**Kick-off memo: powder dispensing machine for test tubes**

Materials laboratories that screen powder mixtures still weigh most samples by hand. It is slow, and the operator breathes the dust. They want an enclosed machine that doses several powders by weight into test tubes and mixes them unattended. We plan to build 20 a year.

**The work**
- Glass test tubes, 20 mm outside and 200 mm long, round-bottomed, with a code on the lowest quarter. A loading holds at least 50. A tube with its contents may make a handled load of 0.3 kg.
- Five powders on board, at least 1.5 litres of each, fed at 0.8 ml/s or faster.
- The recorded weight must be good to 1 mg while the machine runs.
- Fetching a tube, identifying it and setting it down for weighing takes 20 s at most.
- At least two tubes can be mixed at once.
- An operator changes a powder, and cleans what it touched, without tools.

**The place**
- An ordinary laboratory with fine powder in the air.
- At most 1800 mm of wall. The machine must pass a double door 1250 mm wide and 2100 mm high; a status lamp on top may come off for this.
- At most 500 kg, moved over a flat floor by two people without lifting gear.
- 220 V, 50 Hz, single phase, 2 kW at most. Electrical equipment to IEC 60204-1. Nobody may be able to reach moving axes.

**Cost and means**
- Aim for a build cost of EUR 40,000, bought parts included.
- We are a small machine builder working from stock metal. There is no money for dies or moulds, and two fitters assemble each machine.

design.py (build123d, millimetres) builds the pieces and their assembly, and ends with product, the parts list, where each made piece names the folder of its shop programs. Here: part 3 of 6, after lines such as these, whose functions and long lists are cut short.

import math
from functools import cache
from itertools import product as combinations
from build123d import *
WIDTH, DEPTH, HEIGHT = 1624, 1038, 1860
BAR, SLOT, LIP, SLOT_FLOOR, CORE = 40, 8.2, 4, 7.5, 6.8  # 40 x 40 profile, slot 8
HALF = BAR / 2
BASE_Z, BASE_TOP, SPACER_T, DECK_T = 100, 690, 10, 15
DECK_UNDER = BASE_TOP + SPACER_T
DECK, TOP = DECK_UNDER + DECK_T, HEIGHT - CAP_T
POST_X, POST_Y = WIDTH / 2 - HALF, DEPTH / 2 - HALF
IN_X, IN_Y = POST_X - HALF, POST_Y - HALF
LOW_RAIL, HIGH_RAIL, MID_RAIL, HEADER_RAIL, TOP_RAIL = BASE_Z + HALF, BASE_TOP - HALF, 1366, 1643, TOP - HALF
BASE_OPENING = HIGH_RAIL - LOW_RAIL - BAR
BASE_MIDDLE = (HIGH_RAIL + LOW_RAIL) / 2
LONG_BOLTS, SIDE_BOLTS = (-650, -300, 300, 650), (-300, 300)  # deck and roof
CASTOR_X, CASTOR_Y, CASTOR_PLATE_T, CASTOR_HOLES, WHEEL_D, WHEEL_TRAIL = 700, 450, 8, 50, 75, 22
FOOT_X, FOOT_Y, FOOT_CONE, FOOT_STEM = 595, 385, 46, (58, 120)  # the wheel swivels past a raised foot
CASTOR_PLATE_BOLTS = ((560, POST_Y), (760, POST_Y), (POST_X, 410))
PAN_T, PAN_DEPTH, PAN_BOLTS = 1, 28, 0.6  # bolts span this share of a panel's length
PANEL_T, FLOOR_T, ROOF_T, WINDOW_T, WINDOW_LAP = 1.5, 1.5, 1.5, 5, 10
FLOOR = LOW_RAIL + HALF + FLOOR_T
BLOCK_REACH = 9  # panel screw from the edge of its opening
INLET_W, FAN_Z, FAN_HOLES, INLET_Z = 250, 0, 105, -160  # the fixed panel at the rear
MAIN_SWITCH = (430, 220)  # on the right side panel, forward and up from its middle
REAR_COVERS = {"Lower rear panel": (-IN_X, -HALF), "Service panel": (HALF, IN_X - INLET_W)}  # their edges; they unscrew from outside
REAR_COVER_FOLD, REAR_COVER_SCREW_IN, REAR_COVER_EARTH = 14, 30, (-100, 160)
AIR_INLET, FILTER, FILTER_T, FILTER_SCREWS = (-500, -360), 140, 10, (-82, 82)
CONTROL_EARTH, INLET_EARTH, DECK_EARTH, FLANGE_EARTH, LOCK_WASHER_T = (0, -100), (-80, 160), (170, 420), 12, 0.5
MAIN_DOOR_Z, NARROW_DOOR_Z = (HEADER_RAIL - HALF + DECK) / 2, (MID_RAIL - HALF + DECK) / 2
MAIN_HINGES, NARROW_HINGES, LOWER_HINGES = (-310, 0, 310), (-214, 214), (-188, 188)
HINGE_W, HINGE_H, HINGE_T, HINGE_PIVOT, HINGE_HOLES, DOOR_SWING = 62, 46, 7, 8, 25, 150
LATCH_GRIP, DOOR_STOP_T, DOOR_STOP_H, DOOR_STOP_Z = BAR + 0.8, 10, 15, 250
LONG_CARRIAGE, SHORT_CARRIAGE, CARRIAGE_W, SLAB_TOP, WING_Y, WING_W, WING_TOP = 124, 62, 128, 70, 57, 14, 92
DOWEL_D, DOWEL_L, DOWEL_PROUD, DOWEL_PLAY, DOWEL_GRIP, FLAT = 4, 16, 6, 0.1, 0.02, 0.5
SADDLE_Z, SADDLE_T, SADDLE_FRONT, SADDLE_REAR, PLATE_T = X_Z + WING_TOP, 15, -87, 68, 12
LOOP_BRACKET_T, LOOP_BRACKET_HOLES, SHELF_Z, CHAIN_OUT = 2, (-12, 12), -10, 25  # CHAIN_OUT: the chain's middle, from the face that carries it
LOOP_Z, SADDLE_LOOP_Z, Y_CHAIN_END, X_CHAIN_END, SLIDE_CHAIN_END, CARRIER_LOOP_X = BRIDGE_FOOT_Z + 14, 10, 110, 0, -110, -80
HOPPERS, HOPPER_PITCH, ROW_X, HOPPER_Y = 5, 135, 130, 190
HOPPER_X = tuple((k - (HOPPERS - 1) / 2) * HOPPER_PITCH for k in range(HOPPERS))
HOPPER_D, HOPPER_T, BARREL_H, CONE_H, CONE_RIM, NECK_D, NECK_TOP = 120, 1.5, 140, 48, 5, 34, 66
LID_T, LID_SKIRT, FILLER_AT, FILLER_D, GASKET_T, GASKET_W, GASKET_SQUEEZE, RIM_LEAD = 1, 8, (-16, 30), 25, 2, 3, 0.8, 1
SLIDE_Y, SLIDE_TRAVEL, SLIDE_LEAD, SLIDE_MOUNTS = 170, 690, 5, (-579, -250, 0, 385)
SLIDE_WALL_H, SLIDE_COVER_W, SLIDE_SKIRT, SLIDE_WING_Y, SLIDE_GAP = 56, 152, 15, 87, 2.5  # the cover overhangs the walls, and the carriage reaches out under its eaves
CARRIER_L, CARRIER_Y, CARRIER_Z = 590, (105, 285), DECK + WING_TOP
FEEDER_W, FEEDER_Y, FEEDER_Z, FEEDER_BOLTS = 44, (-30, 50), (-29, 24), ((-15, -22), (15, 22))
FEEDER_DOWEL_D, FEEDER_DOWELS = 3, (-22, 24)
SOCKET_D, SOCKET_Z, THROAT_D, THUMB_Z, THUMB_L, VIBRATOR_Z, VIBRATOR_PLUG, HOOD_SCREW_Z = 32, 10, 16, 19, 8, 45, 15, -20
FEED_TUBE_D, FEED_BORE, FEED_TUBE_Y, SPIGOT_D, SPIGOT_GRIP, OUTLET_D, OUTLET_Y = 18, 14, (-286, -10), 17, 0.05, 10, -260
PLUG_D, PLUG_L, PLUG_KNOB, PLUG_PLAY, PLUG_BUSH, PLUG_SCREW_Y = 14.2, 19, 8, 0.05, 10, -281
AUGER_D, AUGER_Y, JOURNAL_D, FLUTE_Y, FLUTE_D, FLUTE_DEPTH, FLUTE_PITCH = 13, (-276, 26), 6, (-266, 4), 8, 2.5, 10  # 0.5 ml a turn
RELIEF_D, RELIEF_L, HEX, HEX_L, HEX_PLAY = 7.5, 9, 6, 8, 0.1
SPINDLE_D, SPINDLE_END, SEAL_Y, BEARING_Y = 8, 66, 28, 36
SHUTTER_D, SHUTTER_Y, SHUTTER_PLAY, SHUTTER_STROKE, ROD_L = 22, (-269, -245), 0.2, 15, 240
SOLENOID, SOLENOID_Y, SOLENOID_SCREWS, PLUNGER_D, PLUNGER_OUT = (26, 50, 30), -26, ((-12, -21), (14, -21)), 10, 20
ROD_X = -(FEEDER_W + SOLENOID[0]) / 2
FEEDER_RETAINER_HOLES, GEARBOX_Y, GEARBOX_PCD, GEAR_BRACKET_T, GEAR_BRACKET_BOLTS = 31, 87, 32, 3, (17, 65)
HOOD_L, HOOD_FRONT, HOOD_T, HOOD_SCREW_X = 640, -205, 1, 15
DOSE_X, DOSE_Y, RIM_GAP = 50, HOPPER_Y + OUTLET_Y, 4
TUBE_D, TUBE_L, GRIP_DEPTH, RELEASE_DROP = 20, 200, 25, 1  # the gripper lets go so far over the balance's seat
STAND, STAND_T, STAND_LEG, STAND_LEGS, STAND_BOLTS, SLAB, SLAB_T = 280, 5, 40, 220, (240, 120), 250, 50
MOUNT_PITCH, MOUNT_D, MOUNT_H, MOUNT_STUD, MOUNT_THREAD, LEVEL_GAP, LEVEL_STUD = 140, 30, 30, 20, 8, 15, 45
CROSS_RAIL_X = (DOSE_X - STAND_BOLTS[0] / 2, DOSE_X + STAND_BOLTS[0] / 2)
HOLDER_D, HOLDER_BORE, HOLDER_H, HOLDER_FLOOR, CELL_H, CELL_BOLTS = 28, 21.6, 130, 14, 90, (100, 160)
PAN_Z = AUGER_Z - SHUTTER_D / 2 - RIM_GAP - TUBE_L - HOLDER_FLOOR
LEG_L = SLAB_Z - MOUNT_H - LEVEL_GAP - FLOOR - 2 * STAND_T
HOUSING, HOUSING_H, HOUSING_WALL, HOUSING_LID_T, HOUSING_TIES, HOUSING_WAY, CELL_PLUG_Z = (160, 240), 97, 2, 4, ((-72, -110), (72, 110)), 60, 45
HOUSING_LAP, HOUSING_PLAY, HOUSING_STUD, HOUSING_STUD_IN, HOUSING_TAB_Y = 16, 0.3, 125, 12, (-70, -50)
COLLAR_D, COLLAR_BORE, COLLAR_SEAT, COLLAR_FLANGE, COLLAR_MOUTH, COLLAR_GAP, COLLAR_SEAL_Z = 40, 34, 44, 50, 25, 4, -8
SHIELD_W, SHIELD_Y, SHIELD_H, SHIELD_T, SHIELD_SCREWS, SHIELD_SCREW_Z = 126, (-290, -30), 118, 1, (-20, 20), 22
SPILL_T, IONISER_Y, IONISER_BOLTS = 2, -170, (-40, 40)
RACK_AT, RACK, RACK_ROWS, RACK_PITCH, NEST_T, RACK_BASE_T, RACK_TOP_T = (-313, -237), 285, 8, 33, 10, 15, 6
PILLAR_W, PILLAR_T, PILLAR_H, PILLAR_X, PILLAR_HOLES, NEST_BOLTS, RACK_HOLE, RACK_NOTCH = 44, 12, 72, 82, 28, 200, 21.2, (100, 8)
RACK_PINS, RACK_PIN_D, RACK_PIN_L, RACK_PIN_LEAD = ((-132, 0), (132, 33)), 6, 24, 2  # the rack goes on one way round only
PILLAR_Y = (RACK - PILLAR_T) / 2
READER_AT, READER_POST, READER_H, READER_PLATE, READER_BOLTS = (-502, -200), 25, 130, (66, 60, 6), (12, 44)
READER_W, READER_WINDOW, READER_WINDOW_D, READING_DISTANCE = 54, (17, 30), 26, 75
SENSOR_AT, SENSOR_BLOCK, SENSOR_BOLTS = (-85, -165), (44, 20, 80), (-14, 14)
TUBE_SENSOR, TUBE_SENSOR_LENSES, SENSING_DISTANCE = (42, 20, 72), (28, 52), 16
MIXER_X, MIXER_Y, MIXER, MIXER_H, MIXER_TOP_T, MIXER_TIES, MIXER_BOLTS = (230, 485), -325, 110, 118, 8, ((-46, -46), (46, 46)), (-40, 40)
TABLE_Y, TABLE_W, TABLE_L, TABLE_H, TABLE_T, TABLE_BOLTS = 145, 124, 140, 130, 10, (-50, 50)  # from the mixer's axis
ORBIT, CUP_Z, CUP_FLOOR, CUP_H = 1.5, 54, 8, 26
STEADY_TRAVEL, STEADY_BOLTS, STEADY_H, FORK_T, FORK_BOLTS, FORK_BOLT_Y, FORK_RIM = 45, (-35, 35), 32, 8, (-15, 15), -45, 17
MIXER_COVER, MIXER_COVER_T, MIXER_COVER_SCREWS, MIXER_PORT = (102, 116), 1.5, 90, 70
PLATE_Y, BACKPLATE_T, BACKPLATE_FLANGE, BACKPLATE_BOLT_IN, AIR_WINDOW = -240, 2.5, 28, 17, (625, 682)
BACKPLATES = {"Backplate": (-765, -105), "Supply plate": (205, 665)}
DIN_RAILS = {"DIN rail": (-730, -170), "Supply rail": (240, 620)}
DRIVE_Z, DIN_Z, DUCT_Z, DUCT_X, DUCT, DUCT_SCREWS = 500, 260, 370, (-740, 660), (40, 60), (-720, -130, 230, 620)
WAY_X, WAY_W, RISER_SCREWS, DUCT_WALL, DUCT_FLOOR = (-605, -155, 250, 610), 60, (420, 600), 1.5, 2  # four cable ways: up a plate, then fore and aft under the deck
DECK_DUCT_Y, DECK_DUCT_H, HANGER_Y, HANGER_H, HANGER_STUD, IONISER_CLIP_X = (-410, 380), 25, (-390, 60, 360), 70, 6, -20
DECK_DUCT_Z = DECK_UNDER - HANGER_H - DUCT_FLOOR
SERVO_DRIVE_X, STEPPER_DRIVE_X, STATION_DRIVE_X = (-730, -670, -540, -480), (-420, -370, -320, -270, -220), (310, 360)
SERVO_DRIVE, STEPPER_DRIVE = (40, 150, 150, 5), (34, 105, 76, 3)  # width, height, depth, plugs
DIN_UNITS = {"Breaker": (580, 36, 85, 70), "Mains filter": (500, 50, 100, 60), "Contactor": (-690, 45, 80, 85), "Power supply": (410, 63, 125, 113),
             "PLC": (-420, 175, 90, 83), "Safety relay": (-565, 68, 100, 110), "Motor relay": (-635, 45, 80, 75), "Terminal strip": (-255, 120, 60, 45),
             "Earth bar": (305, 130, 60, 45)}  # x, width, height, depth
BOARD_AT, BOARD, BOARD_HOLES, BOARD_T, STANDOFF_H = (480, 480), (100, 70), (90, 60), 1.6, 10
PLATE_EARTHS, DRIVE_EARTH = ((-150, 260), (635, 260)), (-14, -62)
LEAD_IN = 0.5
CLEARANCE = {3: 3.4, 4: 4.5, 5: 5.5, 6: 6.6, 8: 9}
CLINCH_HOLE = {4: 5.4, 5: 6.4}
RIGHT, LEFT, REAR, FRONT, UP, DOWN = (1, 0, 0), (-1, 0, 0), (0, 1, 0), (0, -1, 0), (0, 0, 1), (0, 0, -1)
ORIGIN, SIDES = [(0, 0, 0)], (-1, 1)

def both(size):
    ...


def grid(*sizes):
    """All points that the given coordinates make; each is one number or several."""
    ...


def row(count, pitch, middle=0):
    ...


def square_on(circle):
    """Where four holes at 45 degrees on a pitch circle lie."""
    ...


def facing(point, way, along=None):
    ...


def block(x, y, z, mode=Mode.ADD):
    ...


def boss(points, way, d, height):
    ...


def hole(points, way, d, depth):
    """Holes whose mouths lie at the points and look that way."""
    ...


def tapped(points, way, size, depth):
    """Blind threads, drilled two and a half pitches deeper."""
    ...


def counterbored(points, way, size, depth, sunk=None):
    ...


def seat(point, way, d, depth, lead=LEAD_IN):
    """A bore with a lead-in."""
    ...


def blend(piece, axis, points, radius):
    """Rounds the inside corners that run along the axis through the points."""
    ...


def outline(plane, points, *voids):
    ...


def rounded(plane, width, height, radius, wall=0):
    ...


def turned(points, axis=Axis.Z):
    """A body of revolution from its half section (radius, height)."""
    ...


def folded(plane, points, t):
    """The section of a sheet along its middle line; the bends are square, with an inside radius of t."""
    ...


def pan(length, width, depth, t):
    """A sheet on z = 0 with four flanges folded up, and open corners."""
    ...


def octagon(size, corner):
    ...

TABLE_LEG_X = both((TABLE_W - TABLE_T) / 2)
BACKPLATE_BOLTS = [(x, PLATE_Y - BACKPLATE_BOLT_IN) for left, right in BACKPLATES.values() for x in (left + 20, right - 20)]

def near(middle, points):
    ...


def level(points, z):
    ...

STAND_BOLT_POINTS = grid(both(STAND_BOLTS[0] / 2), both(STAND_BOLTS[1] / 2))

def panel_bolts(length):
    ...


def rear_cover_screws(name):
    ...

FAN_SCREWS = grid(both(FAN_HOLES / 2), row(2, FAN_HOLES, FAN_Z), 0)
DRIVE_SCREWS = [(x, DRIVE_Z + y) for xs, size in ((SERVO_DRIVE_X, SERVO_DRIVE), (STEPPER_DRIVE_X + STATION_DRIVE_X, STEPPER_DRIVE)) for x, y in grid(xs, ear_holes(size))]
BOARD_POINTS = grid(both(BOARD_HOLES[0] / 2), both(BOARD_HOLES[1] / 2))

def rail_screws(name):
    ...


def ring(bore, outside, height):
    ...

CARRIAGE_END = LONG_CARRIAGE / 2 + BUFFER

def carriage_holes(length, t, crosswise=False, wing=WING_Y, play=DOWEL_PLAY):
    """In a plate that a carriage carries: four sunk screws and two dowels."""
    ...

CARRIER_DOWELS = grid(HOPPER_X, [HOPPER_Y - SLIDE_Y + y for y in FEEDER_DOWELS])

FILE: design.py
def make_carrier():
    y = HOPPER_Y - SLIDE_Y
    front, rear = (edge - SLIDE_Y for edge in CARRIER_Y)
    taps = [p for x in HOPPER_X for p in near((x, y), list(FEEDER_BOLTS) + grid(both(GEAR_BRACKET_BOLTS[0]), GEAR_BRACKET_BOLTS[1]))]
    with BuildPart() as piece:
        block(both(CARRIER_L / 2), (front, rear), (0, PLATE_T))
        block(both(CARRIAGE_END), (-SLIDE_WING_Y - 10, front), (0, PLATE_T))
        blend(piece, Axis.Z, grid(both(CARRIAGE_END), front, 0), 9)
        carriage_holes(LONG_CARRIAGE, PLATE_T, wing=SLIDE_WING_Y)
        hole(level(CARRIER_DOWELS, 0), DOWN, FEEDER_DOWEL_D - DOWEL_GRIP, PLATE_T)
        hole(level(taps, 0), DOWN, 5, PLATE_T)
        tapped(grid([CARRIER_LOOP_X + x for x in LOOP_BRACKET_HOLES], rear, PLATE_T / 2), REAR, 4, 8)
    return piece.part

def make_feeder_body():
    (front, rear), (bottom, top) = FEEDER_Y, FEEDER_Z
    with BuildPart() as piece:
        block(both(FEEDER_W / 2), FEEDER_Y, FEEDER_Z)
        seat((0, rear, 0), REAR, 22, rear - BEARING_Y)  # two bearings 608, H7
        seat((0, BEARING_Y, 0), REAR, 16, BEARING_Y - SEAL_Y)  # lip seal 8 x 16 x 5
        hole([(0, front, 0)], FRONT, FEED_BORE, rear - front)
        seat((0, front, 0), FRONT, SPIGOT_D, FEED_TUBE_Y[1] - front)  # H7
        seat((0, 0, top), UP, SOCKET_D, top - SOCKET_Z)
        hole([(0, 0, top)], UP, THROAT_D, top)
        counterbored(level(FEEDER_BOLTS, top), UP, 5, top - bottom, 6)
        hole(grid(0, FEEDER_DOWELS, bottom), DOWN, FEEDER_DOWEL_D + DOWEL_PLAY, DOWEL_PROUD + 2)
        tapped([(-FEEDER_W / 2, y, z) for y, z in SOLENOID_SCREWS], LEFT, 3, 7)
        hole([(FEEDER_W / 2, 0, THUMB_Z)], RIGHT, 4, 10)
        tapped(grid(both(FEEDER_RETAINER_HOLES / 2), rear, 0), REAR, 3, 7)
        tapped([(HOOD_SCREW_X, front, HOOD_SCREW_Z)], FRONT, 4, 8)
    return piece.part


SPIGOT_R = (SPIGOT_D + SPIGOT_GRIP) / 2
FEED_TUBE = [(SPIGOT_R - LEAD_IN, FEED_TUBE_Y[1]), (SPIGOT_R, FEED_TUBE_Y[1] - LEAD_IN), (SPIGOT_R, FEEDER_Y[0]), (FEED_TUBE_D / 2, FEEDER_Y[0]), (FEED_TUBE_D / 2, FEED_TUBE_Y[0])]


def make_feed_tube():
    """Pressed into the body up to its shoulder, with the outlet facing down."""
    tip, end = FEED_TUBE_Y
    with BuildPart() as piece:
        turned([(FEED_BORE / 2, end), *FEED_TUBE, (FEED_BORE / 2, tip)], Axis.Y)
        seat((0, tip, 0), FRONT, PLUG_D, PLUG_L + 1)
        hole([(0, OUTLET_Y, -FEED_TUBE_D / 2)], DOWN, OUTLET_D, FEED_TUBE_D / 2)
        hole([(0, PLUG_SCREW_Y, FEED_TUBE_D / 2)], UP, CLEARANCE[4], FEED_TUBE_D / 2)
    return piece.part


PLUG_R = (PLUG_D - PLUG_PLAY) / 2
END_PLUG = [(PLUG_R - LEAD_IN, PLUG_L), (PLUG_R, PLUG_L - LEAD_IN), (PLUG_R, 0), (FEED_TUBE_D / 2, 0), (FEED_TUBE_D / 2, -PLUG_KNOB)]


def make_end_plug():
    """Closes the feed tube and carries the auger's tip. With it out, the auger draws out to the front for washing."""
    with BuildPart() as piece:
        turned([(0, PLUG_L), *END_PLUG, (0, -PLUG_KNOB)])
        seat((0, 0, PLUG_L), UP, JOURNAL_D + 0.1, PLUG_BUSH)
        hole([(PLUG_R, 0, PLUG_SCREW_Y - FEED_TUBE_Y[0])], RIGHT, 4, PLUG_D)
    return piece.part


FLUTE_R = (AUGER_D + FLUTE_D) / 2 - FLUTE_DEPTH
FLUTE_START, FLUTE_PHASE, FLUTE_TURNS = FLUTE_Y[0] - FLUTE_PITCH + RELIEF_L / 2, -45, (FLUTE_Y[1] - FLUTE_Y[0]) // FLUTE_PITCH + 1


def flute_turn():
    with BuildPart() as tool:
        with BuildLine() as path:
            Helix(FLUTE_PITCH, FLUTE_PITCH, FLUTE_R)
        with BuildSketch(Plane(path.line @ 0, z_dir=path.line % 0, x_dir=RIGHT)):
            Circle(FLUTE_D / 2)
        sweep(path=path.line, is_frenet=True)
    return tool.part


def make_auger_shaft():
    """A one-piece screw with a round flute, along z; it plugs on to the spindle's hexagon."""
    r, journal, (tip, end), (first, last) = AUGER_D / 2, JOURNAL_D / 2, AUGER_Y, FLUTE_Y
    turn = flute_turn()
    with BuildPart() as piece:
        turned([(0, tip), (journal - LEAD_IN, tip), (journal, tip + LEAD_IN), (journal, first), (r, first), (r, last),
                (RELIEF_D / 2, last), (RELIEF_D / 2, last + RELIEF_L), (r, last + RELIEF_L), (r, end - LEAD_IN), (r - LEAD_IN, end), (0, end)])
        for k in range(FLUTE_TURNS):
            add(Pos(0, 0, FLUTE_START + k * FLUTE_PITCH) * Rot(0, 0, FLUTE_PHASE) * turn, mode=Mode.SUBTRACT)
        hole([(0, 0, end)], UP, HEX, HEX_L + 3)
        with BuildSketch(Plane.XY.offset(end)):
            RegularPolygon((HEX + HEX_PLAY) / 2, 6, major_radius=False)
        extrude(amount=-HEX_L - 1, mode=Mode.SUBTRACT)
    return piece.part


CLIP_GROOVE = (BEARING_Y - 0.95, BEARING_Y)


def make_auger_spindle():
    r, start, end, (a, b) = SPINDLE_D / 2, AUGER_Y[1], SPINDLE_END, CLIP_GROOVE
    with BuildPart() as piece:
        turned([(0, start - HEX_L), (HEX / 2 - LEAD_IN, start - HEX_L), (r - LEAD_IN, start - HEX_L + 1), (r - LEAD_IN, start), (r, start + LEAD_IN),
                (r, a), (3.5, a), (3.5, b), (r, b), (r, end - LEAD_IN), (r - LEAD_IN, end), (0, end)])
        with BuildSketch(Plane.XY.offset(start)):
            Circle(r)
            RegularPolygon(HEX / 2, 6, major_radius=False, mode=Mode.SUBTRACT)
        extrude(amount=-HEX_L, mode=Mode.SUBTRACT)
        block((r - FLAT, r), both(r), (end - 11, end), Mode.SUBTRACT)
    return piece.part


def make_shutter():
    """Slides on the feed tube, along z, and covers the outlet; the solenoid's rod passes its other end."""
    length = SHUTTER_Y[1] - SHUTTER_Y[0]
    with BuildPart() as piece:
        with BuildSketch(Plane((ROD_X / 2, 0, 0))):
            SlotCenterToCenter(-ROD_X, SHUTTER_D)
        extrude(amount=length)
        seat((0, 0, length), UP, FEED_TUBE_D + SHUTTER_PLAY, length)
        hole([(ROD_X, 0, length)], UP, CLEARANCE[4], length)
    return piece.part


def make_solenoid():
    """The plunger leaves toward -y; its spring, inside, pushes the shutter shut."""
    w, length, h = SOLENOID
    with BuildPart() as piece:
        block(both(w / 2), (0, length), both(h / 2))
        block((w / 2 - 2, w / 2), (0, length), (-h / 2 - 11, 0))
        hole(ORIGIN, FRONT, PLUNGER_D + 0.1, 5)
        hole([(0, 5, 0)], FRONT, 14, 15 + SHUTTER_STROKE)
        hole([(w / 2, y - SOLENOID_Y, z) for y, z in SOLENOID_SCREWS], RIGHT, CLEARANCE[3], 2)
    return piece.part


def make_plunger():
    with BuildPart() as piece:
        turned([(0, -PLUNGER_OUT), (PLUNGER_D / 2, -PLUNGER_OUT), (PLUNGER_D / 2, 5), (6.95, 5), (6.95, 20), (0, 20)], Axis.Y)
        hole([(0, -PLUNGER_OUT, 0)], FRONT, 4, 14)
    return piece.part


def make_auger_clip():
    with BuildPart() as piece:
        boss(ORIGIN, UP, 14, 0.9)
        hole(ORIGIN, DOWN, 7, 0.9)
        block((0, 8), both(3), (0, 1), Mode.SUBTRACT)
    return piece.part


def make_feeder_retainer():
    with BuildPart() as piece:
        extrude(rounded(Plane.XY, 40, 28, 3), 2)
        hole(ORIGIN, DOWN, 18, 2)
        hole(grid(both(FEEDER_RETAINER_HOLES / 2), 0, 0), DOWN, CLEARANCE[3], 2)
    return piece.part


def make_gearmotor_bracket():
    t, (x, y) = GEAR_BRACKET_T, GEAR_BRACKET_BOLTS
    with BuildPart() as piece:
        extrude(folded(Plane.YZ, [(y - 8, FEEDER_Z[0] + t / 2), (GEARBOX_Y - t / 2, FEEDER_Z[0] + t / 2), (GEARBOX_Y - t / 2, 21)], t), 24, both=True)
        hole([(0, GEARBOX_Y, 0)], REAR, 22.2, t)
        hole(grid(square_on(GEARBOX_PCD), GEARBOX_Y, square_on(GEARBOX_PCD)), REAR, CLEARANCE[3], t)
        hole(grid(both(x), y, FEEDER_Z[0]), DOWN, CLEARANCE[5], t)
    return piece.part


def make_gearmotor():
    with BuildPart() as piece:
        boss(ORIGIN, REAR, 38, 30)
        boss(ORIGIN, FRONT, 22, 2)
        extrude(outline(Plane.XZ.offset(-30), octagon(42, 4)), 40, dir=REAR)
        block(both(8), (52, 66), (21, 29))
        hole([(0, -2, 0)], FRONT, 8.1, 8)
        hole([(0, 6, 0)], FRONT, 20, 8)
        hole(grid(square_on(GEARBOX_PCD), 0, square_on(GEARBOX_PCD)), FRONT, 3, 7)
    return piece.part


def make_gearmotor_shaft():
    with BuildPart() as piece:
        turned([(0, -20), (4, -20), (4, 6.1), (9.5, 6.1), (9.5, 13.9), (0, 13.9)], Axis.Y)
        block(both(4), (-20, -5), (4 - FLAT, 4), Mode.SUBTRACT)
    return piece.part


NECK_SEAL_Z = SOCKET_Z + 3.5
NECK = [(THROAT_D / 2, SOCKET_Z), (SOCKET_D / 2 - 0.55, SOCKET_Z), (SOCKET_D / 2 - 0.05, SOCKET_Z + 0.5), (SOCKET_D / 2 - 0.05, NECK_SEAL_Z - 1), (SOCKET_D / 2 - 1.2, NECK_SEAL_Z - 1),
        (SOCKET_D / 2 - 1.2, NECK_SEAL_Z + 1), (SOCKET_D / 2 - 0.05, NECK_SEAL_Z + 1), (SOCKET_D / 2 - 0.05, FEEDER_Z[1] + 1), (NECK_D / 2, FEEDER_Z[1] + 1), (NECK_D / 2, NECK_TOP), (14, NECK_TOP)]


def make_hopper_neck():
    with BuildPart() as piece:
        turned(NECK)
    return piece.part


CONE_INSIDE = [(14, HOPPER_T), (NECK_D / 2 - 0.6, HOPPER_T), (HOPPER_D / 2 - HOPPER_T, CONE_H + 0.6), (HOPPER_D / 2 - HOPPER_T, CONE_H + CONE_RIM)]


def make_hopper_cone():
    with BuildPart() as piece:
        turned([(14, 0), (NECK_D / 2, 0), (HOPPER_D / 2, CONE_H), (HOPPER_D / 2, CONE_H + CONE_RIM), *CONE_INSIDE[::-1]])
    return piece.part


def make_hopper_barrel():
    r = HOPPER_D / 2
    with BuildPart() as piece:
        turned([(r - HOPPER_T, 0), (r, 0), (r, BARREL_H - 2 * RIM_LEAD), (r - RIM_LEAD, BARREL_H), (r - HOPPER_T, BARREL_H)])
    return piece.part


LID_R, LID_CORNER = HOPPER_D / 2 + GASKET_W - GASKET_SQUEEZE, 2


def make_hopper_lid():
    """Mouth up, as it is spun."""
    with BuildPart() as piece:
        boss(ORIGIN, UP, 2 * (LID_R + LID_T), LID_SKIRT)
        hole([(0, 0, LID_SKIRT)], UP, 2 * LID_R, LID_SKIRT - LID_T)
        for z, radius in ((0, LID_CORNER + LID_T), (LID_T, LID_CORNER)):
            fillet(piece.edges().filter_by_position(Axis.Z, z - 0.1, z + 0.1), radius)
        hole(ORIGIN, DOWN, CLEARANCE[5], LID_T)
        hole([(FILLER_AT[0], -FILLER_AT[1], 0)], DOWN, FILLER_D, LID_T)
    return piece.part


def make_lid_gasket():
    """Soft polyurethane foam inside the lid's skirt, which the barrel squeezes by a quarter."""
    return ring(2 * (LID_R - GASKET_W), 2 * LID_R, GASKET_T)


def make_lid_knob():
    with BuildPart() as piece:
        turned([(2.5, 0), (6, 0), (6, 7), (10, 9), (10, 16), (8, 18), (0, 18), (0, 10), (2.5, 10)])
    return piece.part


def make_filler_cap():
    with BuildPart() as piece:
        turned([(0, -6), (FILLER_D / 2 - 1, -6), (FILLER_D / 2 + 0.7, -LID_T - 1), (FILLER_D / 2 + 0.7, -LID_T), (FILLER_D / 2, -LID_T), (FILLER_D / 2, 0), (21, 0), (21, 10), (20, 11), (0, 11)])
    return piece.part


def make_thumb_screw():
    with BuildPart() as piece:
        turned([(0, -THUMB_L), (2, -THUMB_L), (2, 0), (4, 0), (4, 6), (8, 6), (8, 9.5), (0, 9.5)])
    return piece.part


def make_neck_seal():
    with BuildPart() as piece:
        Torus(SOCKET_D / 2 - 0.6, 0.75)
    return piece.part


def make_vibrator():
    with BuildPart() as piece:
        boss([(0, 0, -5)], UP, NECK_D + 4, 10)
        boss([(0, NECK_D / 2, 0)], REAR, 10, 12)
        boss([(0, NECK_D / 2 + 10, 0)], REAR, 30, 40)
        boss([(0, NECK_D / 2 + 50, 0)], REAR, 10, VIBRATOR_PLUG)  # keyed M8 plug
        hole([(0, 0, 6)], UP, NECK_D, 12)
    return piece.part


HOOD_SCREWS = [x + HOOD_SCREW_X for x in HOPPER_X]


def make_feeder_hood():
    t, back, top = HOOD_T, FEEDER_Y[0] - HOOD_T / 2, FEEDER_Z[1] - HOOD_T / 2
    with BuildPart() as piece:
        extrude(folded(Plane.YZ, [(back, FEEDER_Z[0] + 2), (back, top), (HOOD_FRONT, top), (HOOD_FRONT, SHUTTER_D / 2 + 2)], t), HOOD_L / 2, both=True)
        with BuildSketch(Plane.XZ.offset(-FEEDER_Y[0])):
            for shift, d in ((0, FEED_TUBE_D), (ROD_X, PLUNGER_D)):
                with Locations(*grid([x + shift for x in HOPPER_X], FEEDER_Z[0])):
                    SlotCenterToCenter(-2 * FEEDER_Z[0], d + 2, rotation=90)
        extrude(amount=t, mode=Mode.SUBTRACT)
        hole(grid(HOOD_SCREWS, FEEDER_Y[0], HOOD_SCREW_Z), REAR, CLEARANCE[4], t)
    return piece.part


# ---- Weighing station

MOUNT_POINTS = grid(both(MOUNT_PITCH / 2), both(MOUNT_PITCH / 2))
CELL_POINTS = grid(both(CELL_BOLTS[0] / 2), both(CELL_BOLTS[1] / 2))


def stand_plate(points):
    with BuildPart() as piece:
        extrude(rounded(Plane.XY, STAND, STAND, 8), STAND_T)
        hole(level(points, 0), DOWN, CLEARANCE[8], STAND_T)
        hole(ORIGIN, DOWN, 150, STAND_T)
    return piece.part


def make_stand_foot():
    return stand_plate(STAND_BOLT_POINTS)


def make_stand_top():
    return stand_plate(MOUNT_POINTS)


def make_stand_leg():
    with BuildPart() as piece:
        extrude(rounded(Plane.XY, STAND_LEG, STAND_LEG, 4, 2), LEG_L)
    return piece.part


def make_rubber_mount():
    with BuildPart() as piece:
        boss(ORIGIN, UP, MOUNT_D, MOUNT_H)
        boss([(0, 0, MOUNT_H)], UP, 8, MOUNT_STUD)
        hole(ORIGIN, DOWN, 8, MOUNT_THREAD)
    return piece.part


def make_granite_slab():
    with BuildPart() as piece:
        block(both(SLAB / 2), both(SLAB / 2), (0, SLAB_T))
        chamfer(piece.edges(), 2)
        hole(level(MOUNT_POINTS, 0), DOWN, 8, MOUNT_STUD + 3)
        hole(level([*CELL_POINTS, *HOUSING_TIES], SLAB_T), UP, 5, 14)
    return piece.part


def make_weighing_module():
    with BuildPart() as piece:
        extrude(rounded(Plane.XY, CELL_BOLTS[0] + 16, CELL_BOLTS[1] + 40, 6), 6)
        extrude(rounded(Plane.XY, 80, CELL_BOLTS[1] + 40, 6), CELL_H - 10)
        hole(level(CELL_POINTS, 0), DOWN, CLEARANCE[5], 6)
        hole([(0, 0, CELL_H - 10)], UP, 10, 15)
    return piece.part


def make_weighing_pan():
    with BuildPart() as piece:
        turned([(0, -25), (5, -25), (5, -4), (22, -4), (22, 0), (6, 0), (6, 7), (5, 8), (0, 8)])
    return piece.part


def housing_half(width, side):
    t, edge = HOUSING_WALL, (width - HOUSING_WALL) / 2
    end, lap = side * (HOUSING[1] - t) / 2, -side * HOUSING_LAP / 2
    extrude(folded(Plane.XY, [(-edge, lap), (-edge, end), (edge, end), (edge, lap)], t), HOUSING_H, dir=UP)


def make_balance_housing():
    """With the slab, its back, its lid and the collar it makes a closed room, so that no air moves past the pan or the holder.
    With the collar and holder out and two knurled nuts off, the lid and this half draw out to the front; the slab stays as it was levelled."""
    with BuildPart() as piece:
        housing_half(HOUSING[0], -1)
        for x in both((HOUSING[0] - HOUSING_WALL) / 2):  # tabs that the lid keys
            block(row(2, HOUSING_WALL, x), HOUSING_TAB_Y, (HOUSING_H, HOUSING_H + HOUSING_LID_T))
    return piece.part


def make_housing_back():
    with BuildPart() as piece:
        housing_half(HOUSING[0] - 2 * (HOUSING_WALL + HOUSING_PLAY), 1)
        hole([(0, HOUSING[1] / 2, CELL_PLUG_Z)], REAR, 12, HOUSING_WALL)
    return piece.part


def make_housing_lid():
    with BuildPart() as piece:
        extrude(rounded(Plane.XY, *HOUSING, 2 * HOUSING_WALL), HOUSING_LID_T)
        hole(ORIGIN, DOWN, HOUSING_WAY, HOUSING_LID_T)
        hole(level(HOUSING_TIES, 0), DOWN, CLEARANCE[5], HOUSING_LID_T)
        for x in both(HOUSING[0] / 2):
            block(row(2, 2 * (HOUSING_WALL + HOUSING_PLAY), x), (HOUSING_TAB_Y[0] - HOUSING_PLAY, HOUSING_TAB_Y[1] + HOUSING_PLAY), (0, HOUSING_LID_T), Mode.SUBTRACT)
    return piece.part


HOLDER = [(6.05, 0), (HOLDER_D / 2, 0), (HOLDER_D / 2, HOLDER_H), (HOLDER_D / 2 - 0.7, HOLDER_H), (HOLDER_BORE / 2, HOLDER_H - 6), (HOLDER_BORE / 2, HOLDER_FLOOR + 2), (6.05, HOLDER_FLOOR + 2)]


def make_tube_holder():
    with BuildPart() as piece:
        turned(HOLDER)
    return piece.part


# The collar's z is from the deck's top
COLLAR_FOOT, COLLAR_ROOF = PAN_Z + COLLAR_GAP - DECK, PAN_Z + HOLDER_H + COLLAR_GAP - DECK
COLLAR_LOWER = [(COLLAR_D / 2 - 1, COLLAR_FOOT), (COLLAR_D / 2, COLLAR_FOOT + 2), (COLLAR_D / 2, -DECK_T - 3), (COLLAR_SEAT / 2 - 0.05, -DECK_T), (COLLAR_SEAT / 2 - 0.05, SPILL_T), (COLLAR_FLANGE / 2, SPILL_T)]
COLLAR_UPPER = [(COLLAR_FLANGE / 2, SPILL_T + 3), (COLLAR_D / 2, SPILL_T + 12), (COLLAR_D / 2, COLLAR_ROOF + 4), (COLLAR_MOUTH / 2 + 0.5, COLLAR_ROOF + 18)]
COLLAR_GROOVE = (COLLAR_SEAT - 3.2, 2.7)  # diameter and width, for an O-ring 40 x 2


def make_balance_collar():
    """Seals the deck round the holder without touching it; its cone sheds spilt powder on to the tray. It lifts out."""
    (root, width), top = COLLAR_GROOVE, COLLAR_UPPER[-1][1]
    low, high = row(2, width, COLLAR_SEAL_Z)
    with BuildPart() as piece:
        turned([(0, COLLAR_FOOT), *COLLAR_LOWER, *COLLAR_UPPER, (0, top)])
        hole([(0, 0, COLLAR_FOOT)], DOWN, COLLAR_BORE, COLLAR_ROOF - COLLAR_FOOT)
        hole([(0, 0, top)], UP, COLLAR_MOUTH, top - COLLAR_ROOF)
        revolve(outline(Plane.XZ, [(root / 2, low), (COLLAR_SEAT / 2, low), (COLLAR_SEAT / 2, high), (root / 2, high)]), Axis.Z, mode=Mode.SUBTRACT)
    return piece.part


def make_collar_seal():
    with BuildPart() as piece:
        Torus((COLLAR_GROOVE[0] + COLLAR_SEAT) / 4, 1)
    return piece.part


SHIELD_L, SHIELD_MIDDLE = SHIELD_Y[1] - SHIELD_Y[0], sum(SHIELD_Y) / 2


def make_spill_tray():
    t, end = SPILL_T, SHIELD_L / 2 - SHIELD_T - SPILL_T / 2
    with BuildPart() as piece:
        extrude(folded(Plane.YZ, [(-end, 32), (-end, t / 2), (end, t / 2), (end, 32)], t), SHIELD_W / 2 - 4, both=True)
        hole([(0, DOSE_Y - SHIELD_MIDDLE, 0)], DOWN, COLLAR_SEAT + 1, t)
        hole([(0, IONISER_Y - SHIELD_MIDDLE, 0)], DOWN, 12, t)
        hole(grid(IONISER_BOLTS, IONISER_Y - SHIELD_MIDDLE, 0), DOWN, CLEARANCE[4], t)
        hole(grid(SHIELD_SCREWS, -end - t / 2, SHIELD_SCREW_Z), FRONT, CLINCH_HOLE[4], t)
    return piece.part


def make_draught_shield():
    """Mouth up, as it is folded."""
    with BuildPart() as piece:
        pan(SHIELD_W, SHIELD_L, SHIELD_H, SHIELD_T)
        hole([(0, DOSE_Y - SHIELD_MIDDLE, 0)], DOWN, 56, SHIELD_T)
        hole(grid(SHIELD_SCREWS, -SHIELD_L / 2, SHIELD_H - SHIELD_SCREW_Z), FRONT, CLEARANCE[4], SHIELD_T)
    return piece.part


def make_ioniser():
    with BuildPart() as piece:
        block(both(48), both(12), (0, 4))
        block(both(30), both(20), (0, 90))
        hole([(0, 20, 60)], REAR, 44, 6)
        hole(grid(IONISER_BOLTS, 0, 0), DOWN, CLEARANCE[4], 4)
    return piece.part


# ---- Rack and fixtures

TUBE_POINTS = grid(row(RACK_ROWS, RACK_PITCH), row(RACK_ROWS, RACK_PITCH))
PILLAR_POINTS = grid([x + dx for x in both(PILLAR_X) for dx in both(PILLAR_HOLES / 2)], both(PILLAR_Y))
SEAT_D, SEAT_DEPTH = 12, 4
TUBE_SINK = TUBE_D / 2 - math.sqrt((TUBE_D / 2) ** 2 - (SEAT_D / 2) ** 2)


def make_rack_nest():
    with BuildPart() as piece:
        extrude(rounded(Plane.XY, RACK - 5, RACK - 45, 8), NEST_T)
        counterbored(grid(both(NEST_BOLTS / 2), both(NEST_BOLTS / 2), NEST_T), UP, 6, NEST_T)
        for point in level(RACK_PINS, NEST_T):
            seat(point, UP, RACK_PIN_D - DOWEL_GRIP, NEST_T)
    return piece.part


def make_rack_pin():
    r = RACK_PIN_D / 2
    with BuildPart() as piece:
        turned([(0, 0), (r, 0), (r, RACK_PIN_L - 6), (r - 0.6, RACK_PIN_L - 3), (0.6, RACK_PIN_L), (0, RACK_PIN_L)])
    return piece.part


def make_rack_base():
    with BuildPart() as piece:
        extrude(rounded(Plane.XY, RACK, RACK, 8), RACK_BASE_T)
        hole(level(TUBE_POINTS, RACK_BASE_T), UP, SEAT_D, SEAT_DEPTH)
        counterbored(level(PILLAR_POINTS, 0), DOWN, 4, RACK_BASE_T, 5)
        for point in level(RACK_PINS, 0):
            seat(point, DOWN, RACK_PIN_D + 0.4, RACK_BASE_T, RACK_PIN_LEAD)
    return piece.part


def make_rack_top():
    with BuildPart() as piece:
        extrude(rounded(Plane.XY, RACK, RACK, 8), RACK_TOP_T)
        with BuildSketch():
            with Locations(*grid(both(RACK / 2), 0)):
                SlotOverall(RACK_NOTCH[0], 2 * RACK_NOTCH[1], rotation=90)  # for the fingers
        extrude(amount=RACK_TOP_T, mode=Mode.SUBTRACT)
        with Locations(*level(TUBE_POINTS, RACK_TOP_T)):
            CounterSinkHole(RACK_HOLE / 2, RACK_HOLE / 2 + 1, counter_sink_angle=90)
        hole(level(PILLAR_POINTS, 0), DOWN, CLEARANCE[4], RACK_TOP_T)
    return piece.part


def make_rack_pillar():
    with BuildPart() as piece:
        block(both(PILLAR_W / 2), both(PILLAR_T / 2), (0, PILLAR_H))
        tapped(grid(both(PILLAR_HOLES / 2), 0, 0), DOWN, 4, 11)
        tapped(grid(both(PILLAR_HOLES / 2), 0, PILLAR_H), UP, 4, 11)
    return piece.part


def make_test_tube():
    r = TUBE_D / 2
    with BuildPart() as piece:
        with BuildSketch(Plane.XZ):
            with BuildLine():
                RadiusArc((0, 0), (r, r), -r)
                Polyline((r, r), (r, TUBE_L), (r - 1.2, TUBE_L), (r - 1.2, r))
                RadiusArc((r - 1.2, r), (0, 1.2), r - 1.2)
                Line((0, 1.2), (0, 0))
            make_face()
        revolve(axis=Axis.Z)
    return piece.part


def make_reader_post():
    with BuildPart() as piece:
        block(both(READER_POST / 2), both(READER_POST / 2), (0, READER_H))
        tapped(ORIGIN, DOWN, 6, 12)
        tapped([(0, 0, READER_H)], UP, 6, 12)
    return piece.part


READER_SCREWS = grid(READER_BOLTS[0] + 10, both(READER_BOLTS[1] / 2))


def make_reader_plate():
    w, l, t = READER_PLATE
    with BuildPart() as piece:
        extrude(rounded(Plane((READER_BOLTS[0], 0, 0)), w, l, 3), t)
        hole(ORIGIN, DOWN, CLEARANCE[6], t)
        hole(level(READER_SCREWS, 0), DOWN, CLEARANCE[4], t)
    return piece.part


READER_WINDOW_AT = facing((READER_WINDOW[0], -READER_W / 2, READER_WINDOW[1]), REAR)


def make_code_reader():
    """Looks to the front, where the gripper shows it each tube beside the rack."""
    with BuildPart() as piece:
        extrude(outline(Plane.XZ, [(-20, 0), (42, 0), (42, 48), (30, 60), (-8, 60), (-20, 40)]), READER_W / 2, both=True)
        hole([READER_WINDOW_AT.position], FRONT, READER_WINDOW_D, 2)
        hole(ORIGIN, DOWN, 13, 5)
        hole(level(READER_SCREWS, 0), DOWN, 4, 9)
    return piece.part


def make_sensor_block():
    w, d, h = SENSOR_BLOCK
    with BuildPart() as piece:
        block(both(w / 2), both(d / 2), (0, h))
        hole(grid(SENSOR_BOLTS, 0, 0), DOWN, CLEARANCE[4], h)
        hole(ORIGIN, DOWN, 9, h)
    return piece.part


def make_tube_sensor():
    """Looks to the right, where the gripper shows it each tube on the way to the balance and back; it is set to ignore the shield behind."""
    w, d, h = TUBE_SENSOR
    with BuildPart() as piece:
        extrude(rounded(Plane.XY, w, d, 3), h)
        hole(grid(w / 2, 0, TUBE_SENSOR_LENSES), RIGHT, 12, 2)
        hole(grid(SENSOR_BOLTS, 0, 0), DOWN, 4, 9)
    return piece.part


MIXER_COVER_POINTS = grid(row(2, MIXER_COVER_SCREWS), row(3, MIXER_COVER_SCREWS / 2))


def make_mixer_housing():
    with BuildPart() as piece:
        extrude(rounded(Plane.XY, MIXER, MIXER, 4, 3), MIXER_H)
        hole([(0, -MIXER / 2, MIXER_H / 2)], FRONT, MIXER_PORT, 3)  # for cleaning the cup
        hole([(x, -MIXER / 2, MIXER_H / 2 + z) for x, z in MIXER_COVER_POINTS], FRONT, 3, 3)
    return piece.part


def make_mixer_cover():
    with BuildPart() as piece:
        extrude(rounded(Plane.XY, *MIXER_COVER, 2), MIXER_COVER_T)
        hole(level(MIXER_COVER_POINTS, 0), DOWN, CLEARANCE[3], MIXER_COVER_T)
    return piece.part


def make_mixer_top():
    with BuildPart() as piece:
        extrude(rounded(Plane.XY, MIXER, MIXER, 4), MIXER_TOP_T)
        seat((0, 0, MIXER_TOP_T), UP, TUBE_D + 4, MIXER_TOP_T)
        counterbored(level(MIXER_TIES, MIXER_TOP_T), UP, 6, MIXER_TOP_T, 5)
    return piece.part


def make_mixer_motor():
    with BuildPart() as piece:
        extrude(rounded(Plane.XY, 94, 30, 6), 4)
        boss(ORIGIN, UP, 60, 50)
        hole(grid(MIXER_BOLTS, 0, 0), DOWN, CLEARANCE[5], 4)
        hole([(0, 0, 50)], UP, 8.1, 10)
        hole([(0, 0, 40)], UP, 31, 30)
    return piece.part


def make_mixer_rotor():
    with BuildPart() as piece:
        turned([(0, 10.1), (15, 10.1), (15, 39.9), (4, 39.9), (4, 51), (15, 51), (15, CUP_Z - 0.1), (0, CUP_Z - 0.1)])
        boss([(ORBIT, 0, CUP_Z - 0.1)], UP, 10, CUP_FLOOR - 2)
    return piece.part


def make_mixer_cup():
    """Rides on the rotor's eccentric bearing: it orbits, and doesn't turn."""
    with BuildPart() as piece:
        boss(ORIGIN, UP, 32, CUP_H)
        hole(ORIGIN, DOWN, 10.1, CUP_FLOOR - 2)
        seat((0, 0, CUP_H), UP, TUBE_D + 0.6, CUP_H - CUP_FLOOR, 4)
    return piece.part


def make_table_leg():
    with BuildPart() as piece:
        block(both(TABLE_T / 2), both(TABLE_L / 2), (0, TABLE_H))
        tapped(grid(0, TABLE_BOLTS, 0), DOWN, 5, 12)
        tapped(grid(0, TABLE_BOLTS, TABLE_H), UP, 5, 12)
    return piece.part


def make_table_top():
    with BuildPart() as piece:
        block(both(TABLE_W / 2), both(TABLE_L / 2), (0, TABLE_T))
        hole(grid(TABLE_LEG_X, TABLE_BOLTS, 0), DOWN, CLEARANCE[5], TABLE_T)
        hole(grid(0, STEADY_BOLTS, 0), DOWN, CLEARANCE[5], TABLE_T)
    return piece.part


def make_steady_body():
    with BuildPart() as piece:
        block(both(25), both(62), (0, 20))
        extrude(outline(Plane.XZ, [(-8, 20), (8, 20), (11, 26), (-11, 26)]), 62, both=True)
        block((25, 52), (-10, 62), (0, 26))  # motor
        hole(grid(0, STEADY_BOLTS, 0), DOWN, 5, 12)
    return piece.part


def make_steady_table():
    with BuildPart() as piece:
        block(both(24), both(60), (20.1, STEADY_H))
        extrude(outline(Plane.XZ, [(-8.1, 20), (8.1, 20), (11.15, 26.1), (-11.15, 26.1)]), 62, both=True, mode=Mode.SUBTRACT)
        hole(grid(FORK_BOLTS, FORK_BOLT_Y, STEADY_H), UP, 4, 9)
    return piece.part


def make_steady_fork():
    """At the end of its stroke its closed eye stands over the cup. The tube is lowered through it and swings about it,
    so that the rim stays within 3 of the axis wherever the cup stops; drawn back, it leaves the mixer free for cleaning."""
    eye, tail = STEADY_TRAVEL - TABLE_Y, FORK_BOLT_Y + 12
    tip = eye - FORK_RIM
    with BuildPart() as piece:
        extrude(rounded(Plane((0, (tip + tail) / 2, 0)), 70, tail - tip, 4), FORK_T)
        seat((0, eye, FORK_T), UP, RACK_HOLE, FORK_T, 2)
        hole(grid(FORK_BOLTS, FORK_BOLT_Y, 0), DOWN, CLEARANCE[4], FORK_T)
    return piece.part


# ---- Assembly: where each copy lies, what it moves with, and how it goes in
# Set screws, and all screws in the modules, the feeders and the mixers, are locked with medium threadlocker.

places, bodies, joins, screws_used, strips_used = {}, {"frame": []}, [], {}, {}
group_numbers = iter(range(1, 1000))


def tidy(vector):
    return [round(v, 3) + 0 for v in vector]


class Bench:
    """A list of assembly steps, worked in the coordinates `at`; what is put moves with `body`."""

    def __init__(self, at=Location(), body="frame", steps=None):
        self.at, self.body, self.steps = at, body, [] if steps is None else steps

    def on(self, at=Location(), body=None):
        """The same steps, in other coordinates or for another body."""
        return Bench(self.at * at, body or self.body, self.steps)

    def aside(self, at=Location(), body=None):
        """A new sub-assembly."""
        return Bench(self.at * at, body or self.body)

    def point(self, point):
        return (self.at * Pos(point)).position

    def way(self, way):
        return self.point(way) - self.at.position

    def put(self, piece, where=Location(), way=UP, travel=40, body=None, along_with=False, then=None):
        names = []
        for place in where if isinstance(where, list) else [where]:
            places.setdefault(piece, []).append(self.at * (place if isinstance(place, Location) else Pos(place)))
            names.append(f"{piece}-{len(places[piece])}")
        bodies.setdefault(body or self.body, []).extend(names)
        if along_with:
            self.steps[-1]["put"] += names
        elif then:
            self.steps.append({"put": list(names), "path": [tidy(self.way(way) * travel), tidy(self.way(then))]})
        else:
            self.steps.append({"put": list(names), "from": tidy(self.way(way)), "travel": travel})
        return names if isinstance(where, list) else names[0]

    def add(self, group, way=UP, travel=40):
        name = f"group {next(group_numbers)}"
        self.steps += [{"group": name, "steps": group.steps}, {"put": ["@" + name], "from": tidy(self.way(way)), "travel": travel}]

    def screws(self, kind, d, length, points, way=UP, then=None):
        piece = f"{SCREW_NAMES[kind]} M{d}x{length}"
        screws_used[piece] = (kind, d, length)
        return self.put(piece, [facing(p, way) for p in points], way, length + 2, then=then)

    def bearing(self, size, point, way, travel, inner_body):
        outer = self.put(f"Bearing {size} outer", facing(point, way), way, travel)
        return outer, self.put(f"Bearing {size} inner", facing(point, way), body=inner_body, along_with=True)


CAP, BUTTON, SUNK, GRUB = "ISO4762", "ISO7380", "ISO10642", "ISO4026"
SCREW_NAMES = {CAP: "Cap screw", BUTTON: "Button screw", SUNK: "Countersunk screw", GRUB: "Set screw"}


def join(first, second, how):
    for a, b in combinations(*(n if isinstance(n, list) else [n] for n in (first, second))):
        joins.append([a, b, how])


def back(way):
    return tuple(-v for v in way)


class Member(Bench):
    """A frame profile, with the screws in its ends that slide down the next profile's slots, and the nuts in its own."""

    def __init__(self, piece, start, along, length, sunk_side=DOWN, end_screws=True):
        super().__init__()
        self.start, self.along, self.length = Vector(start), along, length
        self.name = self.put(piece, facing(start, along, RIGHT if along == UP else sunk_side))
        if end_screws:
            self.screws(BUTTON, 8, 20, [self.start - Vector(along) * LIP], back(along))
            self.screws(BUTTON, 8, 20, [self.start + Vector(along) * (length + LIP)], along)

    def spot(self, at, face):
        along = Vector(self.along)
        return self.start + along * (at - self.start.dot(along)) + Vector(face) * HALF

    def nuts(self, piece, ats, face):
        self.put(piece, [facing(self.spot(at, face), face, self.along) for at in ats], self.along, self.length)

    def blocks(self, ats, face, bench=None, outward=FRONT):
        (bench or self).put("Panel block", [facing(self.spot(at, face), face, Vector(outward).cross(Vector(face))) for at in ats], self.along, self.length)

    def strips(self, face, hinges=(), start=None):
        first = self.start.dot(Vector(self.along))
        ends = [start or first, *(z + dz for z in hinges for dz in both(HINGE_H / 2 + 1)), first + self.length]
        for a, b in zip(ends[::2], ends[1::2]):
            piece = f"Slot strip {round(b - a)}"
            strips_used[piece] = round(b - a)
            open_slots.append((piece, facing(self.spot((a + b) / 2, face), face, self.along), face, self.name))


shop, open_slots = Bench(), []
OUTWARD_X, OUTWARD_Y = {-1: LEFT, 1: RIGHT}, {-1: FRONT, 1: REAR}
CORNERS = grid(SIDES, SIDES)

def long_rail(piece, side, z, sunk_side=UP):
    rail = Member(piece, (-IN_X, side * POST_Y, z), RIGHT, 2 * IN_X, sunk_side)
    rail.strips(OUTWARD_Y[side])
    return rail


def side_rail(side, z, panel_face, piece="Side rail"):
    rail = Member(piece, (side * POST_X, -IN_Y, z), REAR, 2 * IN_Y)
    rail.nuts("Slot nut M6", panel_bolts(2 * IN_Y), panel_face)
    rail.strips(OUTWARD_X[side])
    return rail


def earth_stud(b, sheet, t):
    """A flush stud in a sheet whose outer face is z = 0; the coat is masked under the lug."""
    join(b.put("Earth stud", way=DOWN, travel=12), sheet, "press")
    b.put("Earth lug", (0, 0, t), UP, 12)
    b.put("Toothed washer", (0, 0, t + 1), UP, 12)
    b.put("Nut M4", (0, 0, t + LOCK_WASHER_T + 1), UP, 12)


def earth_screw(b):
    """In bare metal whose face is z = 0."""
    b.put("Earth lug", travel=12)
    b.put("Toothed washer", (0, 0, 1), UP, 12)
    b.screws(BUTTON, 4, 10, [(0, 0, LOCK_WASHER_T + 1)])


def hang_panel(piece, middle, outward, length, height, t=PAN_T):
    b = shop.on(facing(middle, back(outward), Vector(UP).cross(Vector(back(outward)))))
    if piece.startswith("Upper"):
        b.put(piece, way=DOWN)
    else:
        panel = b.aside()
        if piece == "Inlet panel":
            inlet_panel(panel)
        else:
            earth_stud(panel.on(facing((0, height / 2, FLANGE_EARTH), FRONT, RIGHT)), panel.put(piece), t)
        if piece == "Switch panel":
            panel.put("Isolator", facing((*MAIN_SWITCH, 0), DOWN, RIGHT), DOWN, 65)
            panel.put("Ring nut", facing((*MAIN_SWITCH, PAN_T), DOWN), UP, 65)
        b.add(panel, DOWN, 70)
    for side in SIDES:
        b.screws(BUTTON, 6, 10, grid(panel_bolts(length), side * (height / 2 - t), HALF), (0, -side, 0), then=(0, 0, 33))


def inlet_panel(b):
    earth_stud(b.on(Pos(*INLET_EARTH, 0)), b.put("Inlet panel"), PAN_T)
    b.put("Cable gland", facing((0, INLET_Z, 0), DOWN), DOWN)
    b.put("Gland nut", (0, INLET_Z, PAN_T))
    b.put("Fan", (0, FAN_Z, PAN_T))
    b.screws(BUTTON, 4, 12, FAN_SCREWS, DOWN)


def rear_cover_at(name):
    return facing((sum(REAR_COVERS[name]) / 2, DEPTH / 2, BASE_MIDDLE), FRONT, RIGHT)


def close_rear():
    """The covers go on last; behind them lie the gland, the fan and the fixed panels' screws."""
    for name in REAR_COVERS:
        b = shop.on(rear_cover_at(name))
        cover = b.aside()
        earth_stud(cover.on(Pos(*REAR_COVER_EARTH, 0)), cover.put(name), PANEL_T)
        b.add(cover, DOWN)
        b.screws(BUTTON, 4, 10, grid(rear_cover_screws(name), both(BASE_OPENING / 2 - BLOCK_REACH), 0), DOWN)


LOWER_HINGE_Z = [BASE_MIDDLE + z for z in LOWER_HINGES]
MAIN_HINGE_Z = [MAIN_DOOR_Z + z for z in MAIN_HINGES]
NARROW_HINGE_Z = [NARROW_DOOR_Z + z for z in NARROW_HINGES]
INLET_X = IN_X - INLET_W / 2
BACKPLATE_AT = facing((0, PLATE_Y, 0), FRONT, RIGHT)


def fit_rear_rail(rail, face):
    rail.blocks([sum(edges) / 2 + x for name, edges in REAR_COVERS.items() for x in rear_cover_screws(name)], face, outward=REAR)
    rail.nuts("Slot nut M6", [INLET_X + x for x in panel_bolts(INLET_W)], face)


def build_base():
    low = {side: long_rail("Base rail", side, LOW_RAIL, DOWN) for side in SIDES}
    for rail in low.values():
        rail.nuts("Slot nut M8", [side * x for side in SIDES for x, _ in CASTOR_PLATE_BOLTS[:2]], DOWN)
    fit_rear_rail(low[1], UP)
    shop.add(low[-1])
    for x in CROSS_RAIL_X:
        cross = Member("Side rail", (x, -IN_Y, LOW_RAIL), REAR, 2 * IN_Y)
        cross.nuts("Slot nut M8", [DOSE_Y + y for y in both(STAND_BOLTS[1] / 2)], UP)
        shop.add(cross, RIGHT, IN_X - x + BAR)
    shop.add(low[1], RIGHT, IN_X + CROSS_RAIL_X[1] + BAR)
    for sx, sy in CORNERS:
        post = Member("Base post", (sx * POST_X, sy * POST_Y, BASE_Z), UP, BASE_TOP - BASE_Z, end_screws=False)
        if sy < 0:
            post.nuts("Hinge nut", LOWER_HINGE_Z, FRONT)
        post.strips(OUTWARD_Y[sy], LOWER_HINGE_Z if sy < 0 else ())
        post.strips(OUTWARD_X[sx])
        shop.add(post, UP, 60)
    for side in SIDES:
        rail = side_rail(side, LOW_RAIL, UP)
        rail.nuts("Slot nut M8", both(CASTOR_PLATE_BOLTS[2][1]), DOWN)
        shop.add(rail, UP, BASE_TOP - BASE_Z + 10)
    for (sx, sy), swivel in zip(CORNERS, (180, 90, 0, 90)):
        b, under = shop.on(Pos(sx * CASTOR_X, sy * CASTOR_Y, 0)), BASE_Z - CASTOR_PLATE_T
        b.put("Castor plate", facing((0, 0, under + CASTOR_PLATE_T / 2), (0, 0, sx * sy), (sx, 0, 0)), DOWN)
        shop.screws(CAP, 8, 20, [(sx * x, sy * y, under) for x, y in CASTOR_PLATE_BOLTS], DOWN)
        turn = Rot(0, 0, swivel)
        b.put("Castor fork", turn, DOWN)
        b.put("Castor wheel", turn * Pos(WHEEL_TRAIL, 0, WHEEL_D / 2), along_with=True)
        b.screws(CAP, 8, 12, grid(both(CASTOR_HOLES / 2), both(CASTOR_HOLES / 2), under - 3), DOWN)
        foot = shop.aside(Pos(sx * FOOT_X, sy * FOOT_Y, 0))
        foot.put("Levelling foot")
        foot.put("Foot nut", (0, 0, under - 14.8), UP, 55)
        shop.add(foot, DOWN)
        shop.put("Foot nut", (sx * FOOT_X, sy * FOOT_Y, BASE_Z), UP, 30)
    b = shop.aside(Pos(0, 0, FLOOR))
    floor, ears = b.put("Floor", (0, 0, -FLOOR_T)), near(AIR_INLET, grid(FILTER_SCREWS, 0))
    join(b.put("Clinch nut M4", [facing(p, DOWN) for p in level(ears, -FLOOR_T)], DOWN), floor, "press")
    join(b.put("Clinch nut M5", [facing(p, DOWN) for p in level(BACKPLATE_BOLTS, -FLOOR_T)], DOWN), floor, "press")
    b.put("Filter frame", (*AIR_INLET, 0))
    b.put("Filter mat", (*AIR_INLET, 0), along_with=True)
    b.screws(BUTTON, 4, 8, level(ears, 3))
    shop.add(b, UP, BASE_TOP - BASE_Z + 10)
    for side in SIDES:
        mullion = Member("Base mullion", (0, side * POST_Y, LOW_RAIL + HALF), UP, BASE_OPENING, end_screws=False)
        if side < 0:
            mullion.nuts("Slot nut M6", [DOOR_STOP_Z], REAR)
        mullion.strips(OUTWARD_Y[side])
        shop.add(mullion)
        shop.screws(CAP, 8, 45, [(0, side * POST_Y, LOW_RAIL - SLOT_FLOOR)], DOWN)
        rail = long_rail("Base rail", side, HIGH_RAIL)
        rail.nuts("Slot nut M8", LONG_BOLTS, UP)
        if side > 0:
            fit_rear_rail(rail, DOWN)
        shop.add(rail, UP, 50)
        shop.screws(CAP, 8, 45, [(0, side * POST_Y, HIGH_RAIL + SLOT_FLOOR)])
        rail = side_rail(side, HIGH_RAIL, DOWN)
        rail.nuts("Slot nut M8", SIDE_BOLTS, UP)
        shop.add(rail, UP, 50)
        hang_panel("Switch panel" if side > 0 else "Lower side panel", (side * WIDTH / 2, 0, BASE_MIDDLE), OUTWARD_X[side], 2 * IN_Y, BASE_OPENING)
    hang_panel("Inlet panel", (INLET_X, DEPTH / 2, BASE_MIDDLE), REAR, INLET_W, BASE_OPENING)
    shop.put("Door stop", (0, -IN_Y, DOOR_STOP_Z), REAR)
    shop.screws(BUTTON, 6, 20, [(0, DOOR_STOP_T - IN_Y, DOOR_STOP_Z)], REAR)


def drive_earth_at(x):
    return Pos(x + DRIVE_EARTH[0], DRIVE_Z + DRIVE_EARTH[1], SERVO_DRIVE[2]) * Rot(0, 0, -90)


def build_backplates():
    """Each is fitted out on the bench, and stood on the floor before the deck goes on."""
    for (name, (left, right)), rail_name, earth in zip(BACKPLATES.items(), DIN_RAILS, PLATE_EARTHS):
        b = shop.aside(BACKPLATE_AT)
        plate = b.put(name)
        nuts = [facing((x, DECK_UNDER - BACKPLATE_T, BACKPLATE_BOLT_IN), FRONT) for x, _ in BACKPLATE_BOLTS if left < x < right]
        join(b.put("Clinch nut M5", nuts, FRONT, 10), plate, "press")
        earth_stud(b.on(Pos(*earth, -BACKPLATE_T)), plate, BACKPLATE_T)
        if left < BOARD_AT[0] < right:
            join(b.put("Board standoff", level(near(BOARD_AT, BOARD_POINTS), -BACKPLATE_T), DOWN, 15), plate, "press")
            b.put("Fuse board", (*BOARD_AT, STANDOFF_H - BACKPLATE_T))
            b.screws(BUTTON, 3, 6, level(near(BOARD_AT, BOARD_POINTS), STANDOFF_H - BACKPLATE_T + BOARD_T))
        for piece, xs in (("Servo drive", SERVO_DRIVE_X), ("Stepper driver", STEPPER_DRIVE_X), ("Station driver", STATION_DRIVE_X)):
            if left < xs[0] < right:
                b.put(piece, grid(xs, DRIVE_Z, 0))
        b.screws(BUTTON, 4, 6, [(x, y, 2) for x, y in DRIVE_SCREWS if left < x < right])
        for x in SERVO_DRIVE_X:
            if left < x < right:
                earth_screw(b.on(drive_earth_at(x)))
        rail = b.put(rail_name, (0, DIN_Z, 0))
        b.screws(BUTTON, 4, 6, grid(rail_screws(rail_name), DIN_Z, 1))
        for piece, (x, *_) in DIN_UNITS.items():
            if left < x < right:
                join(b.put(piece, (x, DIN_Z, 0)), rail, "snap")
        ways = [x for x in WAY_X if left < x < right]
        b.put("Riser duct", grid(ways, 0, 0))
        b.screws(BUTTON, 4, 6, grid(ways, RISER_SCREWS, DUCT_FLOOR))
        Bench(steps=b.steps).put("Deck duct", grid(ways, 0, DECK_DUCT_Z), FRONT, DECK_DUCT_Y[1] - PLATE_Y + DUCT[1] + 10)
        shop.add(b, UP, DECK_UNDER - FLOOR)
    shop.screws(BUTTON, 5, 8, level(BACKPLATE_BOLTS, FLOOR + BACKPLATE_T), then=(0, -100, 0))
    b = shop.on(BACKPLATE_AT)
    b.put("Wiring duct", (0, DUCT_Z, 0), UP, PLATE_Y - DECK_DUCT_Y[0] + 5)
    b.screws(BUTTON, 4, 6, grid(DUCT_SCREWS, DUCT_Z, DUCT_FLOOR), then=(0, 0, DUCT[1]))
